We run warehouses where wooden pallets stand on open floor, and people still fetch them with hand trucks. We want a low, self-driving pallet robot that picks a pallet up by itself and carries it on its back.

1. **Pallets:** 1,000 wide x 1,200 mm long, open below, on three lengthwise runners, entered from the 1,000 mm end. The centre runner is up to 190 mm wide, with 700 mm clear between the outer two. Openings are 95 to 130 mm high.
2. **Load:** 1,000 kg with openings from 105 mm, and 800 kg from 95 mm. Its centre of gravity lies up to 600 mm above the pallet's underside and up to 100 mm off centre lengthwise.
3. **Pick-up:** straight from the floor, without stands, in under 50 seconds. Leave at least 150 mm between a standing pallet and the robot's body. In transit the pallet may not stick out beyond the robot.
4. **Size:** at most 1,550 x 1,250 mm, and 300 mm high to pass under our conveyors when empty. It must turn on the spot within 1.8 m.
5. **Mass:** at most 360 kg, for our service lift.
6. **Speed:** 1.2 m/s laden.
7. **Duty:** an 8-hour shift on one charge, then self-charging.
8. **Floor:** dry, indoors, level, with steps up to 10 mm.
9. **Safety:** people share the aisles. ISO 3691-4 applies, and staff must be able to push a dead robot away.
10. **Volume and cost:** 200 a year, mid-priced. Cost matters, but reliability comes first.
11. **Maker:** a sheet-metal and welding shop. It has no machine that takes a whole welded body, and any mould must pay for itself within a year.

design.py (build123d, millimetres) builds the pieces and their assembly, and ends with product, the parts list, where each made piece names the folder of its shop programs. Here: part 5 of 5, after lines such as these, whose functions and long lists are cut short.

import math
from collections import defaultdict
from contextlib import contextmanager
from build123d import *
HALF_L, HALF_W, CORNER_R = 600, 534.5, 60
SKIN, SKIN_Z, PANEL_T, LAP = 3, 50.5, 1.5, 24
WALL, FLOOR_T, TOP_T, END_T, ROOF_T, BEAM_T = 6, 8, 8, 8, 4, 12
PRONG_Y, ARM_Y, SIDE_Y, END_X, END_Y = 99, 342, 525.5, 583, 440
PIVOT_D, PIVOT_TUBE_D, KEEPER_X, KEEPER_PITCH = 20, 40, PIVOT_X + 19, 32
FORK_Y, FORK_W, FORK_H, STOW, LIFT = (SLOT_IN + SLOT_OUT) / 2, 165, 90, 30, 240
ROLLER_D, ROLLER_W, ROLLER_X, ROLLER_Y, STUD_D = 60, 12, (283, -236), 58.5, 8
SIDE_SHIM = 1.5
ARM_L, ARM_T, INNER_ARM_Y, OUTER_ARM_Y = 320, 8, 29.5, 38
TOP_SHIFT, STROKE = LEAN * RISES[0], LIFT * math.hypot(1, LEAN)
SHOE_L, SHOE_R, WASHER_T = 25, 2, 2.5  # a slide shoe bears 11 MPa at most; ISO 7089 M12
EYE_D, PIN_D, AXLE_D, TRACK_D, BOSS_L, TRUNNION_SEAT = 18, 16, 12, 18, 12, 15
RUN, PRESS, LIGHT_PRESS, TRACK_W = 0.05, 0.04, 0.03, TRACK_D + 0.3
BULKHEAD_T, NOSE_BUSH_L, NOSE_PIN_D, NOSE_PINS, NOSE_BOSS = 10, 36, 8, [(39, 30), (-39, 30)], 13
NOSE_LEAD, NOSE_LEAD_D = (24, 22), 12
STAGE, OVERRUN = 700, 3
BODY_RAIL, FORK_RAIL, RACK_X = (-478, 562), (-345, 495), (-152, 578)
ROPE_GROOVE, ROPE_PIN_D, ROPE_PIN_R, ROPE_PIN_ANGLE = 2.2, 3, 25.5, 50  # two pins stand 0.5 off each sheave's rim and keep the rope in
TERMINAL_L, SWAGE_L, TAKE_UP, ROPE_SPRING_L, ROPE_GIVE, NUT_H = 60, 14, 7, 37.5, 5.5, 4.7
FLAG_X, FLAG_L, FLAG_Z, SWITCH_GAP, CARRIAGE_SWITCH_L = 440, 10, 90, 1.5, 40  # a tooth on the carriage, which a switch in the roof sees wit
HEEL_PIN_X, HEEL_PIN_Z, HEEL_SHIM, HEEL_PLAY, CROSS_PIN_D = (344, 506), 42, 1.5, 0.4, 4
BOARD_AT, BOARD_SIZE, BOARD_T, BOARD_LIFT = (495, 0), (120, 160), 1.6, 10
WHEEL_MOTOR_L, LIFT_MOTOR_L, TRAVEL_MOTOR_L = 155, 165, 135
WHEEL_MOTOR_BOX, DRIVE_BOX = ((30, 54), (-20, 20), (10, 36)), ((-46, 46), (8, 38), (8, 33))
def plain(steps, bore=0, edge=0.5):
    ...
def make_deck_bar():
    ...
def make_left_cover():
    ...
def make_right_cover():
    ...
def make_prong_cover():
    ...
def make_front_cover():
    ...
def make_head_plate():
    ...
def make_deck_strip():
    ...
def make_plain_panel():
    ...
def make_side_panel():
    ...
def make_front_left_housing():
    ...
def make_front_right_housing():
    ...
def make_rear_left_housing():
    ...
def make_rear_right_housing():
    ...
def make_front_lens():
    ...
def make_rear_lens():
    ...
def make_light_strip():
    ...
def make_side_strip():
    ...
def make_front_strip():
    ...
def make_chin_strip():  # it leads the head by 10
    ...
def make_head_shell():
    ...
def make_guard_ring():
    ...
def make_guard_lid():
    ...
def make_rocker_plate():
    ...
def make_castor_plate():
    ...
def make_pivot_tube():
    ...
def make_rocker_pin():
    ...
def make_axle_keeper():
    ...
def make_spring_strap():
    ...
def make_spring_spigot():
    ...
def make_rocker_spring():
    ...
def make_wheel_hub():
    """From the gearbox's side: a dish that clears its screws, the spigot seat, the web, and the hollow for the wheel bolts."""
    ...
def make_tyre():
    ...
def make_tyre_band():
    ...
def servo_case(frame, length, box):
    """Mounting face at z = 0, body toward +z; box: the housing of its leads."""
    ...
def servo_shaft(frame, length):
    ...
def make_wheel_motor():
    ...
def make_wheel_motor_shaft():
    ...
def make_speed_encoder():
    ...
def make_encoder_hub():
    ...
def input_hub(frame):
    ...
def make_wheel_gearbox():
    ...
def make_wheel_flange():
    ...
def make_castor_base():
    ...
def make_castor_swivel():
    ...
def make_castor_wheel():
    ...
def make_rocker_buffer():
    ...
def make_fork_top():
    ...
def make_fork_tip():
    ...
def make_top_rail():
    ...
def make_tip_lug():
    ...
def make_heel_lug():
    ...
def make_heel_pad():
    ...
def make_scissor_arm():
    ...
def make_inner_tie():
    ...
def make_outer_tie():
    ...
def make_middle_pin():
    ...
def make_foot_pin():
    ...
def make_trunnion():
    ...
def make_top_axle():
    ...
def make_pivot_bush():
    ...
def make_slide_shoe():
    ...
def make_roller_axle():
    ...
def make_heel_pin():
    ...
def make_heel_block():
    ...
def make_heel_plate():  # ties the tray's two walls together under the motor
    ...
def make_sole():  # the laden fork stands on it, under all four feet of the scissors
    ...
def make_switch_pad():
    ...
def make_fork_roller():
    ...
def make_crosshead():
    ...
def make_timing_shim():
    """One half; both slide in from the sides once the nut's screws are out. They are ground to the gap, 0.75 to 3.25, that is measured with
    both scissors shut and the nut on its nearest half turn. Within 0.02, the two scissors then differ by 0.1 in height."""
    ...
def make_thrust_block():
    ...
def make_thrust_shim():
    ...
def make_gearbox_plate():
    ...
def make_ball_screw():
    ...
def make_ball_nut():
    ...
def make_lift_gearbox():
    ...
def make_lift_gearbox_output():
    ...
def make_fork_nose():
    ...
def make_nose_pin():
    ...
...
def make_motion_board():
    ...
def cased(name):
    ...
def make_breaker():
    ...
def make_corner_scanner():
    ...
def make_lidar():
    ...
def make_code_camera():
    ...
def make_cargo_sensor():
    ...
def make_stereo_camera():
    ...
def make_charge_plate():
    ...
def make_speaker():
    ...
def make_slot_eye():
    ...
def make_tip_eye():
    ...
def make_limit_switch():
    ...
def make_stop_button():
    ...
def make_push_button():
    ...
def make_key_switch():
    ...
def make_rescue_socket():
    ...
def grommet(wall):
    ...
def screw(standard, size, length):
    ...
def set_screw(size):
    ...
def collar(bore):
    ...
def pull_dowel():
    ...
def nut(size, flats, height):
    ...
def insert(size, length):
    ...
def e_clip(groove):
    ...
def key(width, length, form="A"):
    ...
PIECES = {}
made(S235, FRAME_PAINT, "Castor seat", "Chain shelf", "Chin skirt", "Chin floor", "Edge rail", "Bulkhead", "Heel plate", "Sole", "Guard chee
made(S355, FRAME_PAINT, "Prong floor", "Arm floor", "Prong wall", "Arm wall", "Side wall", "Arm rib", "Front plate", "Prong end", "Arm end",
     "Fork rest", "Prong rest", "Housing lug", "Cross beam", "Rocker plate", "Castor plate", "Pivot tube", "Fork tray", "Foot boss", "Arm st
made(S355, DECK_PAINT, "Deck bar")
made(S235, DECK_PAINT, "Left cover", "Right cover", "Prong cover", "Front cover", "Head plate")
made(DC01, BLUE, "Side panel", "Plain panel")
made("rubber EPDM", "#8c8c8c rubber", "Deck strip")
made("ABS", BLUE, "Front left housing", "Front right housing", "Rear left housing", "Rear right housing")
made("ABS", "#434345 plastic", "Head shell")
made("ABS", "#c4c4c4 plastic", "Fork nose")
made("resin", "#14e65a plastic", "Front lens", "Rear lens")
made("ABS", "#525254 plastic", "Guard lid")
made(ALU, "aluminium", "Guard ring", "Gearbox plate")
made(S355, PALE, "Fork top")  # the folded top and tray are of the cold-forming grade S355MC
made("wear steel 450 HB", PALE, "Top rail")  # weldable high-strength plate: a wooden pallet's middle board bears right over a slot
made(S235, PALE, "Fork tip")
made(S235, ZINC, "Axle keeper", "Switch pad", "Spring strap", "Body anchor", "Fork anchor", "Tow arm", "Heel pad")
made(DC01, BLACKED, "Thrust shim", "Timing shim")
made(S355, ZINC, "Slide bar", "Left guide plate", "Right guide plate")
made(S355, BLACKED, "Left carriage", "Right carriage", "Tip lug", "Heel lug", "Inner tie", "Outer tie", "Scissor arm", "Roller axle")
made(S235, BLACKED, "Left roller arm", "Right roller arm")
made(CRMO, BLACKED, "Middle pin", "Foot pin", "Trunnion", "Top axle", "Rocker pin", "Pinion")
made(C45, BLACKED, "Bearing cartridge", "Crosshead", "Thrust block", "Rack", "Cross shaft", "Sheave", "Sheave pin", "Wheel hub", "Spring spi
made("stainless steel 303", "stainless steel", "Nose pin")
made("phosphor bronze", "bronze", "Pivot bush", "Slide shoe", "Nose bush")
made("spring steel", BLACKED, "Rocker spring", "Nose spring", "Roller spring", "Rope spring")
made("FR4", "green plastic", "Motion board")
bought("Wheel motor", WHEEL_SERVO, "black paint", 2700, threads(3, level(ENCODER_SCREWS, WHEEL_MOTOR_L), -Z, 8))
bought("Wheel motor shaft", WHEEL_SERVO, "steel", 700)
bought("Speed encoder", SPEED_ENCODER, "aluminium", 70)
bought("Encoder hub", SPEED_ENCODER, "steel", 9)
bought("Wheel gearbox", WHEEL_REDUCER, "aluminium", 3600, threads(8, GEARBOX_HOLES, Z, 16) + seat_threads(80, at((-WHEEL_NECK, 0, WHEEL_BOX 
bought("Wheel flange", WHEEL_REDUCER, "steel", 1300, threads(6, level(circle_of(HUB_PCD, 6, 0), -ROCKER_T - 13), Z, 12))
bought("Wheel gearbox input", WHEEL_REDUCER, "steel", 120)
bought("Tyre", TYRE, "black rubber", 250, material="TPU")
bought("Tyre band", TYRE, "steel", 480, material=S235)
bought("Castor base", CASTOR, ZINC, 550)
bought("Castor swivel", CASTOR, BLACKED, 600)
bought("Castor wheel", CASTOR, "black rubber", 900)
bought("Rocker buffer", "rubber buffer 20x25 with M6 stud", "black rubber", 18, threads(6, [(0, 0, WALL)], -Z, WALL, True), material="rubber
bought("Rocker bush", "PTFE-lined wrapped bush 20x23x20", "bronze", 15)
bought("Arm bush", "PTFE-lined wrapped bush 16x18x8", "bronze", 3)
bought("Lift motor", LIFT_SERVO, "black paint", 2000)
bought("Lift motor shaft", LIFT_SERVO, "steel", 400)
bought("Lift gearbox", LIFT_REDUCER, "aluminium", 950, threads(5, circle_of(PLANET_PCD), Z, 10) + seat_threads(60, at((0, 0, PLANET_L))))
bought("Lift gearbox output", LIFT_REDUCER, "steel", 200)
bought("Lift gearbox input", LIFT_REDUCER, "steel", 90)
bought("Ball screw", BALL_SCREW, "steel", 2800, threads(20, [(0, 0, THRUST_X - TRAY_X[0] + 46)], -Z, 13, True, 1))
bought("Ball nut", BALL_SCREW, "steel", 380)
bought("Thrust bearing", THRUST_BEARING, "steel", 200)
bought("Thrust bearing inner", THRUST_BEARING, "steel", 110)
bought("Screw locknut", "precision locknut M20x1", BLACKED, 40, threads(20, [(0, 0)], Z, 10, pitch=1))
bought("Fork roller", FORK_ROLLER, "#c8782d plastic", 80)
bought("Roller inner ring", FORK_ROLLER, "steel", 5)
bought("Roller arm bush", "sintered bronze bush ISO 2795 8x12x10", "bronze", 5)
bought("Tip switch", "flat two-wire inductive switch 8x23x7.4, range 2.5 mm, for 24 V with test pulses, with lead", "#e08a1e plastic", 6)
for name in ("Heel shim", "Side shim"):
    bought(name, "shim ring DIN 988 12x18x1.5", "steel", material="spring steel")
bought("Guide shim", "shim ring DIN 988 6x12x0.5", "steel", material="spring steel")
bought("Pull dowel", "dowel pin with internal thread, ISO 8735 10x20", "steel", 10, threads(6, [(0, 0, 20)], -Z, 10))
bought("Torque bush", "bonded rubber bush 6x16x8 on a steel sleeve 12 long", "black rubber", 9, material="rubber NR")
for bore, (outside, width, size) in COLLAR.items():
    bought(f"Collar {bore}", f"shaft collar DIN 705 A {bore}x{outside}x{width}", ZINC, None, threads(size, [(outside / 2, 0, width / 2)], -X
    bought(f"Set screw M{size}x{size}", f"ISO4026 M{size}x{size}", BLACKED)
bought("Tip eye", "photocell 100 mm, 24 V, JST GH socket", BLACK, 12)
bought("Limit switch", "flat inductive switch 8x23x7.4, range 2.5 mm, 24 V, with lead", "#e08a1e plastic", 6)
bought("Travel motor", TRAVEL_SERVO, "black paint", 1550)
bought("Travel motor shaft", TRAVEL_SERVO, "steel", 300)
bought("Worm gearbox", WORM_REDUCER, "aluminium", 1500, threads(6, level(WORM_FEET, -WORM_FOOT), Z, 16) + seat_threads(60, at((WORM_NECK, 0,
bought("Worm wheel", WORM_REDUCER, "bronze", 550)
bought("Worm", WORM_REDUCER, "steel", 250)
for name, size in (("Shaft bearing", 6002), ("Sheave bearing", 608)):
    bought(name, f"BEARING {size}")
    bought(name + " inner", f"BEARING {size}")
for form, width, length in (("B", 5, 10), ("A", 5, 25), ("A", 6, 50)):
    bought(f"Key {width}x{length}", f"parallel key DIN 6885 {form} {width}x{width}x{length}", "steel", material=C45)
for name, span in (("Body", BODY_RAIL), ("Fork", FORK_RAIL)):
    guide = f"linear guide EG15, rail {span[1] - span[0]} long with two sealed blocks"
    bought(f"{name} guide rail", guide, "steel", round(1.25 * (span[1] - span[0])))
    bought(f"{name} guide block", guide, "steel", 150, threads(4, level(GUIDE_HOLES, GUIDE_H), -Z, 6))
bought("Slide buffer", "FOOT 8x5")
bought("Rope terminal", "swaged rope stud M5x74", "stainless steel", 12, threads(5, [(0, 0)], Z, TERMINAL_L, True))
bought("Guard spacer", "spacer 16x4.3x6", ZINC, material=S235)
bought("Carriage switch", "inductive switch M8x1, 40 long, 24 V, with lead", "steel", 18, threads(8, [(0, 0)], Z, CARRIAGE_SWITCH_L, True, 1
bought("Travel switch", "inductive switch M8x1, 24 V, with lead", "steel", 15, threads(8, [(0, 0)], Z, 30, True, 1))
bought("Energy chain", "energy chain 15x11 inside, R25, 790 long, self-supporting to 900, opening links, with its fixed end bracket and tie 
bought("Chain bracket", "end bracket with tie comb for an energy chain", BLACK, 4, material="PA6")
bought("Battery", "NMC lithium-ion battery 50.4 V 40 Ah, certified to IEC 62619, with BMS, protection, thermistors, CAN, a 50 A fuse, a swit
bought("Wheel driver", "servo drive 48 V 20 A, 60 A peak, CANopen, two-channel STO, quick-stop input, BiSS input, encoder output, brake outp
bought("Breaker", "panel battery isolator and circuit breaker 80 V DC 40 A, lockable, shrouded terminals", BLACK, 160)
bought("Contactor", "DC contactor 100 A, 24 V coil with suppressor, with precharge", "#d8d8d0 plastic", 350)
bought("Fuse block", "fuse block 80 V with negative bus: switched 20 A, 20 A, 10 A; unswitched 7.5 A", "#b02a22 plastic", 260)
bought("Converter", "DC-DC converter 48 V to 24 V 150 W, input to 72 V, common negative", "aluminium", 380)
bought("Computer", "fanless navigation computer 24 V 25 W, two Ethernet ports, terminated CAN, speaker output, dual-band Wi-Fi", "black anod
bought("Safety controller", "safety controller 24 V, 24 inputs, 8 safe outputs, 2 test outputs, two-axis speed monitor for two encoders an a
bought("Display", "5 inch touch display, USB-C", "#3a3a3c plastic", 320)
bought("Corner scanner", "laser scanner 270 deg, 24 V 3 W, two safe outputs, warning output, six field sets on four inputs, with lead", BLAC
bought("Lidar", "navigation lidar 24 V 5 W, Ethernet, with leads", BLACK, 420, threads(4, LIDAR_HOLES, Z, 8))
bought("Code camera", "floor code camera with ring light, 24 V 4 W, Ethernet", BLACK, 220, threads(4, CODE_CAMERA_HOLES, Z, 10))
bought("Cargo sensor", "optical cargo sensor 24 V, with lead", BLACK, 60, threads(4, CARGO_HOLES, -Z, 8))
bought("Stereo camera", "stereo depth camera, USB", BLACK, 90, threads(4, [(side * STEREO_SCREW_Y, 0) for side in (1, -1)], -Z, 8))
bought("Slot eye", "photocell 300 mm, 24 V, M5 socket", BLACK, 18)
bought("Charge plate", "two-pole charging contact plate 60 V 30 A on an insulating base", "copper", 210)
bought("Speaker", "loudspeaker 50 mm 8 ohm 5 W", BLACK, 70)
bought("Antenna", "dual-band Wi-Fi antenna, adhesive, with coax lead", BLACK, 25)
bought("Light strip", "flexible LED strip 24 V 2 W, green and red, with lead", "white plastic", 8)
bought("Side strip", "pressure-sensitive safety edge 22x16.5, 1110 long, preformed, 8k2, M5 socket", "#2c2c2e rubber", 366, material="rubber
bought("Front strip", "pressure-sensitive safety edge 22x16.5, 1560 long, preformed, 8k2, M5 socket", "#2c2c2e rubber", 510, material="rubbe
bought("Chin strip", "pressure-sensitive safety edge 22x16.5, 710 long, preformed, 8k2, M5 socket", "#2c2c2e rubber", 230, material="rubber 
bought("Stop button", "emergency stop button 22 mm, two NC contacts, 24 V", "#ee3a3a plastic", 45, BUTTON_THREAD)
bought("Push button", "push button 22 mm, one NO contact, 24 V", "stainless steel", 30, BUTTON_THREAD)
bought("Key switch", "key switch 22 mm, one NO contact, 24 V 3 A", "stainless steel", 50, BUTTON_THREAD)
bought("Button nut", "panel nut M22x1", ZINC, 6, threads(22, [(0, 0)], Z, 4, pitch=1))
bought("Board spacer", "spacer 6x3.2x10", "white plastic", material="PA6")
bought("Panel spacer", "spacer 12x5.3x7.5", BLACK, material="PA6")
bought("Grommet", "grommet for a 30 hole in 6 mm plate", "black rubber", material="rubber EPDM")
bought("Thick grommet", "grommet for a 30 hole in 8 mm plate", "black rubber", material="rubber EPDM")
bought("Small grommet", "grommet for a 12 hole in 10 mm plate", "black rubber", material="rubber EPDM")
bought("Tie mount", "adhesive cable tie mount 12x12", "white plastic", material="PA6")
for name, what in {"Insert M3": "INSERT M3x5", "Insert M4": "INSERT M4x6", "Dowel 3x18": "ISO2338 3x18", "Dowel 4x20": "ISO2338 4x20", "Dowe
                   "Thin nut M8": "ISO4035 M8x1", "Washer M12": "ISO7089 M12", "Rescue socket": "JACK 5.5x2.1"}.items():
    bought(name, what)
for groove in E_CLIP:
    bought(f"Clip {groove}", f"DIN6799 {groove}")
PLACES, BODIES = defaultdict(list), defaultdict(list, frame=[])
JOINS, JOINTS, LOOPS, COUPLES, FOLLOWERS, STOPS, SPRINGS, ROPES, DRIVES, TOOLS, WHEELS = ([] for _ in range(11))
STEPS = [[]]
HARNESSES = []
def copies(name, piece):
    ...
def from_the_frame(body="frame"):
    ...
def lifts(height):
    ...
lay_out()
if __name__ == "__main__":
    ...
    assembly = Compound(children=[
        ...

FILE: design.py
        *copies("Button screw M5x60", screw("ISO7380", 5, 60)),  # Button screw M5x60
        *copies("Roller axle", make_roller_axle()),  # Roller axle
        *copies("Heel pin", make_heel_pin()),  # Heel pin
        *copies("Heel block", make_heel_block()),  # Heel block
        *copies("Sole", make_sole()),  # Sole
        *copies("Heel plate", make_heel_plate()),  # Heel plate
        *copies("Switch pad", make_switch_pad()),  # Switch pad
        *copies("Limit switch", make_limit_switch()),  # Limit switch
        *copies("Button screw M3x10", screw("ISO7380", 3, 10)),  # Button screw M3x10
        *copies("Tip switch", make_limit_switch()),  # Tip switch
        *copies("Small grommet", plain([(15, 2), (NOSE_LEAD_D, BULKHEAD_T), (15, 2)], 9.5)),  # Small grommet
        *copies("Fork nose", make_fork_nose()),  # Fork nose
        *copies("Tip eye", make_tip_eye()),  # Tip eye
        *copies("Button screw M3x8", screw("ISO7380", 3, 8)),  # Button screw M3x8
        *copies("Nose bush", make_nose_bush()),  # Nose bush
        *copies("Nose pin", make_nose_pin()),  # Nose pin
        *copies("Nose spring", make_nose_spring()),  # Nose spring
        *copies("Collar 8", collar(NOSE_PIN_D)),  # Collar 8
        *copies("Set screw M4x4", set_screw(4)),  # Set screw M4x4
        *copies("Ball screw", make_ball_screw()),  # Ball screw
        *copies("Crosshead", make_crosshead()),  # Crosshead
        *copies("Ball nut", make_ball_nut()),  # Ball nut
        *copies("Timing shim", make_timing_shim()),  # Timing shim
        *copies("Cap screw M6x20", screw("ISO4762", 6, 20)),  # Cap screw M6x20
        *copies("Thrust block", make_thrust_block()),  # Thrust block
        *copies("Thrust bearing", plain([(52, 28)], 36)),  # Thrust bearing
        *copies("Thrust bearing inner", plain([(36 - RUN, 28)], 20)),  # Thrust bearing inner
        *copies("Screw locknut", plain([(32, 10)], 20)),  # Screw locknut
        *copies("Key 5x25", key(5, 25)),  # Key 5x25
        *copies("Lift gearbox output", make_lift_gearbox_output()),  # Lift gearbox output
        *copies("Lift gearbox input", input_hub(60)),  # Lift gearbox input
        *copies("Lift gearbox", make_lift_gearbox()),  # Lift gearbox
        *copies("Gearbox plate", make_gearbox_plate()),  # Gearbox plate
        *copies("Cap screw M6x25", screw("ISO4762", 6, 25)),  # Cap screw M6x25
        *copies("Lift motor", servo_case(60, LIFT_MOTOR_L, DRIVE_BOX)),  # Lift motor
        *copies("Lift motor shaft", servo_shaft(60, LIFT_MOTOR_L)),  # Lift motor shaft
        *copies("Cap screw M10x16", screw("ISO4762", 10, 16)),  # Cap screw M10x16
        *copies("Thrust shim", make_thrust_shim()),  # Thrust shim
        *copies("Pull dowel", pull_dowel()),  # Pull dowel
        *copies("Collar 16", collar(PIN_D)),  # Collar 16
        *copies("Set screw M6x6", set_screw(6)),  # Set screw M6x6
        *copies("Inner tie", make_inner_tie()),  # Inner tie
        *copies("Scissor arm", make_scissor_arm()),  # Scissor arm
        *copies("Middle pin", make_middle_pin()),  # Middle pin
        *copies("Outer tie", make_outer_tie()),  # Outer tie
        *copies("Arm bush", plain([(EYE_D, ARM_T)], PIN_D, 0.2)),  # Arm bush
        *copies("Clip 12", e_clip(12)),  # Clip 12
        *copies("Foot pin", make_foot_pin()),  # Foot pin
        *copies("Trunnion", make_trunnion()),  # Trunnion
        *copies("Side shim", plain([(18, SIDE_SHIM)], AXLE_D, 0)),  # Side shim
        *copies("Slide shoe", make_slide_shoe()),  # Slide shoe
        *copies("Washer M12", plain([(24, WASHER_T)], 13, 0)),  # Washer M12
        *copies("Pivot bush", make_pivot_bush()),  # Pivot bush
        *copies("Heel pad", make_heel_pad()),  # Heel pad
        *copies("Clip 9", e_clip(9)),  # Clip 9
        *copies("Fork top", make_fork_top()),  # Fork top
        *copies("Fork tip", make_fork_tip()),  # Fork tip
        *copies("Top rail", make_top_rail()),  # Top rail
        *copies("Tip lug", make_tip_lug()),  # Tip lug
        *copies("Sunk screw M5x10", screw("ISO10642", 5, 10)),  # Sunk screw M5x10
        *copies("Heel lug", make_heel_lug()),  # Heel lug
        *copies("Top axle", make_top_axle()),  # Top axle
        *copies("Roller inner ring", plain([(12, ROLLER_W - 3 - RUN)], STUD_D, 0.3)),  # Roller inner ring
        *copies("Fork roller", make_fork_roller()),  # Fork roller
        *copies("Heel shim", plain([(18, HEEL_SHIM)], AXLE_D, 0)),  # Heel shim
        *copies("Slide bar", make_slide_bar()),  # Slide bar
        *copies("Body guide block", make_guide_block()),  # Body guide block
        *copies("Body guide rail", guide_rail(BODY_RAIL)),  # Body guide rail
        *copies("Cap screw M4x14", screw("ISO4762", 4, 14)),  # Cap screw M4x14
        *copies("Fork guide block", make_guide_block()),  # Fork guide block
        *copies("Fork guide rail", guide_rail(FORK_RAIL)),  # Fork guide rail
        *copies("Rack", make_rack()),  # Rack
        *copies("Sunk screw M4x20", screw("ISO10642", 4, 20)),  # Sunk screw M4x20
        *copies("Sheave pin", make_sheave_pin()),  # Sheave pin
        *copies("Sheave", make_sheave()),  # Sheave
        *copies("Sheave bearing", plain([(22, 7)], 13, 0.3)),  # Sheave bearing
        *copies("Sheave bearing inner", plain([(12.5, 7)], 8, 0)),  # Sheave bearing inner
        *copies("Clip 6", e_clip(6)),  # Clip 6
        *copies("Left carriage", make_left_carriage()),  # Left carriage
        *copies("Sunk screw M4x12", screw("ISO10642", 4, 12)),  # Sunk screw M4x12
        *copies("Fork anchor", make_fork_anchor()),  # Fork anchor
        *copies("Sunk screw M4x16", screw("ISO10642", 4, 16)),  # Sunk screw M4x16
        *copies("Rope terminal", plain([(5, TERMINAL_L), (6, SWAGE_L)])),  # Rope terminal
        *copies("Nut M5", nut(5, 8, NUT_H)),  # Nut M5
        *copies("Rope spring", make_rope_spring()),  # Rope spring
        *copies("Dowel 3x18", plain([(ROPE_PIN_D, 18)], edge=0.3)),  # Dowel 3x18
        *copies("Rope guard", make_rope_guard()),  # Rope guard
        *copies("Guard spacer", plain([(16, WALL)], 4.3, 0)),  # Guard spacer
        *copies("Carriage switch", plain([(8, CARRIAGE_SWITCH_L)])),  # Carriage switch
        *copies("Chain bracket", make_chain_bracket()),  # Chain bracket
        *copies("Tow arm", make_tow_arm()),  # Tow arm
        *copies("Dowel 4x20", plain([(CROSS_PIN_D, 20)], edge=0.4)),  # Dowel 4x20
        *copies("Cap screw M8x8", screw("ISO4762", 8, 8)),  # Cap screw M8x8
        *copies("Body anchor", make_body_anchor()),  # Body anchor
        *copies("Button screw M6x12", screw("ISO7380", 6, 12)),  # Button screw M6x12
        *copies("Pinion", make_pinion()),  # Pinion
        *copies("Right carriage", make_right_carriage()),  # Right carriage
        *copies("Button screw M4x10", screw("ISO7380", 4, 10)),  # Button screw M4x10
        *copies("Castor wheel", make_castor_wheel()),  # Castor wheel
        *copies("Castor base", make_castor_base()),  # Castor base
        *copies("Castor swivel", make_castor_swivel()),  # Castor swivel
        *copies("Cap screw M8x14", screw("ISO4762", 8, 14)),  # Cap screw M8x14
        *copies("Rocker buffer", make_rocker_buffer()),  # Rocker buffer
        *copies("Rocker plate", make_rocker_plate()),  # Rocker plate
        *copies("Pivot tube", make_pivot_tube()),  # Pivot tube
        *copies("Castor plate", make_castor_plate()),  # Castor plate
        *copies("Rocker bush", plain([(23, 20)], PIVOT_D, 0.3)),  # Rocker bush
        *copies("Spring spigot", make_spring_spigot()),  # Spring spigot
        *copies("Wheel flange", make_wheel_flange()),  # Wheel flange
        *copies("Wheel gearbox input", input_hub(80)),  # Wheel gearbox input
        *copies("Wheel gearbox", make_wheel_gearbox()),  # Wheel gearbox
        *copies("Button screw M8x25", screw("ISO7380", 8, 25)),  # Button screw M8x25
        *copies("Wheel motor", make_wheel_motor()),  # Wheel motor
        *copies("Wheel motor shaft", make_wheel_motor_shaft()),  # Wheel motor shaft
        *copies("Speed encoder", make_speed_encoder()),  # Speed encoder

        *copies("Encoder hub", make_encoder_hub()),  # Encoder hub
        *copies("Cap screw M6x16", screw("ISO4762", 6, 16)),  # Cap screw M6x16
        *copies("Wheel hub", make_wheel_hub()),  # Wheel hub
        *copies("Tyre", make_tyre()),  # Tyre
        *copies("Tyre band", make_tyre_band()),  # Tyre band
        *copies("Rocker pin", make_rocker_pin()),  # Rocker pin
        *copies("Axle keeper", make_axle_keeper()),  # Axle keeper
        *copies("Button screw M5x8", screw("ISO7380", 5, 8)),  # Button screw M5x8
        *copies("Rocker spring", make_rocker_spring()),  # Rocker spring
        *copies("Spring strap", make_spring_strap()),  # Spring strap
        *copies("Grommet", grommet(WALL)),  # Grommet
        *copies("Thick grommet", grommet(END_T)),  # Thick grommet
        *copies("Code camera", make_code_camera()),  # Code camera
        *copies("Cargo sensor", make_cargo_sensor()),  # Cargo sensor
        *copies("Sunk screw M4x14", screw("ISO10642", 4, 14)),  # Sunk screw M4x14
        *copies("Battery", cased("Battery")),  # Battery
        *copies("Cap screw M6x10", screw("ISO4762", 6, 10)),  # Cap screw M6x10
        *copies("Breaker", make_breaker()),  # Breaker
        *copies("Contactor", cased("Contactor")),  # Contactor
        *copies("Fuse block", cased("Fuse block")),  # Fuse block
        *copies("Converter", cased("Converter")),  # Converter
        *copies("Computer", cased("Computer")),  # Computer
        *copies("Cap screw M4x6", screw("ISO4762", 4, 6)),  # Cap screw M4x6
        *copies("Display", cased("Display")),  # Display
        *copies("Safety controller", cased("Safety controller")),  # Safety controller
        *copies("Board spacer", plain([(6, BOARD_LIFT)], 3.2, 0)),  # Board spacer
        *copies("Motion board", make_motion_board()),  # Motion board
        *copies("Cap screw M3x16", screw("ISO4762", 3, 16)),  # Cap screw M3x16
        *copies("Charge plate", make_charge_plate()),  # Charge plate
        *copies("Push button", make_push_button()),  # Push button
        *copies("Button nut", nut(22, 27, 4)),  # Button nut
        *copies("Key switch", make_key_switch()),  # Key switch
        *copies("Rescue socket", make_rescue_socket()),  # Rescue socket
        *copies("Stereo camera", make_stereo_camera()),  # Stereo camera
        *copies("Speaker", make_speaker()),  # Speaker
        *copies("Cap screw M4x8", screw("ISO4762", 4, 8)),  # Cap screw M4x8
        *copies("Wheel driver", cased("Wheel driver")),  # Wheel driver
        *copies("Slot eye", make_slot_eye()),  # Slot eye
        *copies("Cap screw M3x8", screw("ISO4762", 3, 8)),  # Cap screw M3x8
        *copies("Corner scanner", make_corner_scanner()),  # Corner scanner
        *copies("Front left housing", make_front_left_housing()),  # Front left housing
        *copies("Front lens", make_front_lens()),  # Front lens
        *copies("Light strip", make_light_strip()),  # Light strip
        *copies("Button screw M5x10", screw("ISO7380", 5, 10)),  # Button screw M5x10
        *copies("Rear left housing", make_rear_left_housing()),  # Rear left housing
        *copies("Rear lens", make_rear_lens()),  # Rear lens
        *copies("Stop button", make_stop_button()),  # Stop button
        *copies("Panel spacer", plain([(12, HALF_W - PANEL_T - SIDE_Y)], 5.3, 0)),  # Panel spacer
        *copies("Plain panel", make_plain_panel()),  # Plain panel
        *copies("Button screw M5x16", screw("ISO7380", 5, 16)),  # Button screw M5x16
        *copies("Side strip", make_side_strip()),  # Side strip
        *copies("Front right housing", make_front_right_housing()),  # Front right housing
        *copies("Rear right housing", make_rear_right_housing()),  # Rear right housing
        *copies("Side panel", make_side_panel()),  # Side panel
        *copies("Chin strip", make_chin_strip()),  # Chin strip
        *copies("Front strip", make_front_strip()),  # Front strip
        *copies("Head plate", make_head_plate()),  # Head plate
        *copies("Lidar", make_lidar()),  # Lidar
        *copies("Antenna", plain([(26, 5), (12, 38)], edge=1)),  # Antenna
        *copies("Head shell", make_head_shell()),  # Head shell
        *copies("Insert M4", insert(4, 6)),  # Insert M4
        *copies("Insert M3", insert(3, 5)),  # Insert M3
        *copies("Guard ring", make_guard_ring()),  # Guard ring
        *copies("Sunk screw M3x12", screw("ISO10642", 3, 12)),  # Sunk screw M3x12
        *copies("Guard lid", make_guard_lid()),  # Guard lid
        *copies("Sunk screw M4x8", screw("ISO10642", 4, 8)),  # Sunk screw M4x8
        *copies("Left cover", make_left_cover()),  # Left cover
        *copies("Right cover", make_right_cover()),  # Right cover
        *copies("Front cover", make_front_cover()),  # Front cover
        *copies("Prong cover", make_prong_cover()),  # Prong cover
        *copies("Deck bar", make_deck_bar()),  # Deck bar
        *copies("Deck strip", make_deck_strip()),  # Deck strip
    ])

    TRAVEL = "left travel first stage"
    product = {
        "name": "Low-profile pallet AGV with telescopic scissor forks, 1000 kg",
        "yearly": 200,
        "pieces": PIECES,
        "bodies": dict(BODIES),
        "joins": JOINS,
        "joints": from_the_frame(),
        "stops": STOPS,
        "loops": LOOPS,
        "couples": COUPLES,
        "followers": FOLLOWERS,
        "springs": SPRINGS,
        "cables": ROPES,
        "drives": DRIVES,
        "tools": TOOLS,
        "rolls": {"along": [1, 0, 0], "wheels": WHEELS},
        "harnesses": HARNESSES,
        "order": STEPS[0],
        "carries": [{"on": ["Left cover-1", "Prong cover-1", "Right cover-1"], "newtons": 9810}],
        "show": [
            {"move": lifts(STOW + 4), "seconds": 0.3},  # the rollers come down, and the tops leave their rests
            {"move": {TRAVEL: 40}, "seconds": 0.3},
            {"move": lifts(3), "seconds": 0.3},  # low enough for a 95 opening, with the lugs 5 over the slides
            {"move": {TRAVEL: STAGE}, "seconds": 1.1},  # the forks run 1400 out, under the pallet
            {"move": lifts(STROKE), "seconds": 1},
            {"move": {TRAVEL: 0, "roll": -2 * STAGE}, "seconds": 1.2},  # the body backs under the load
            {"move": lifts(0), "seconds": 0.8},
            {"move": {"roll": 0}, "seconds": 1},
        ],
        "spec": {"size": [1399, 1102, 272.5], "grams": 320000, "volts": 50.4, "watts": 180, "run_hours": 8},
    }
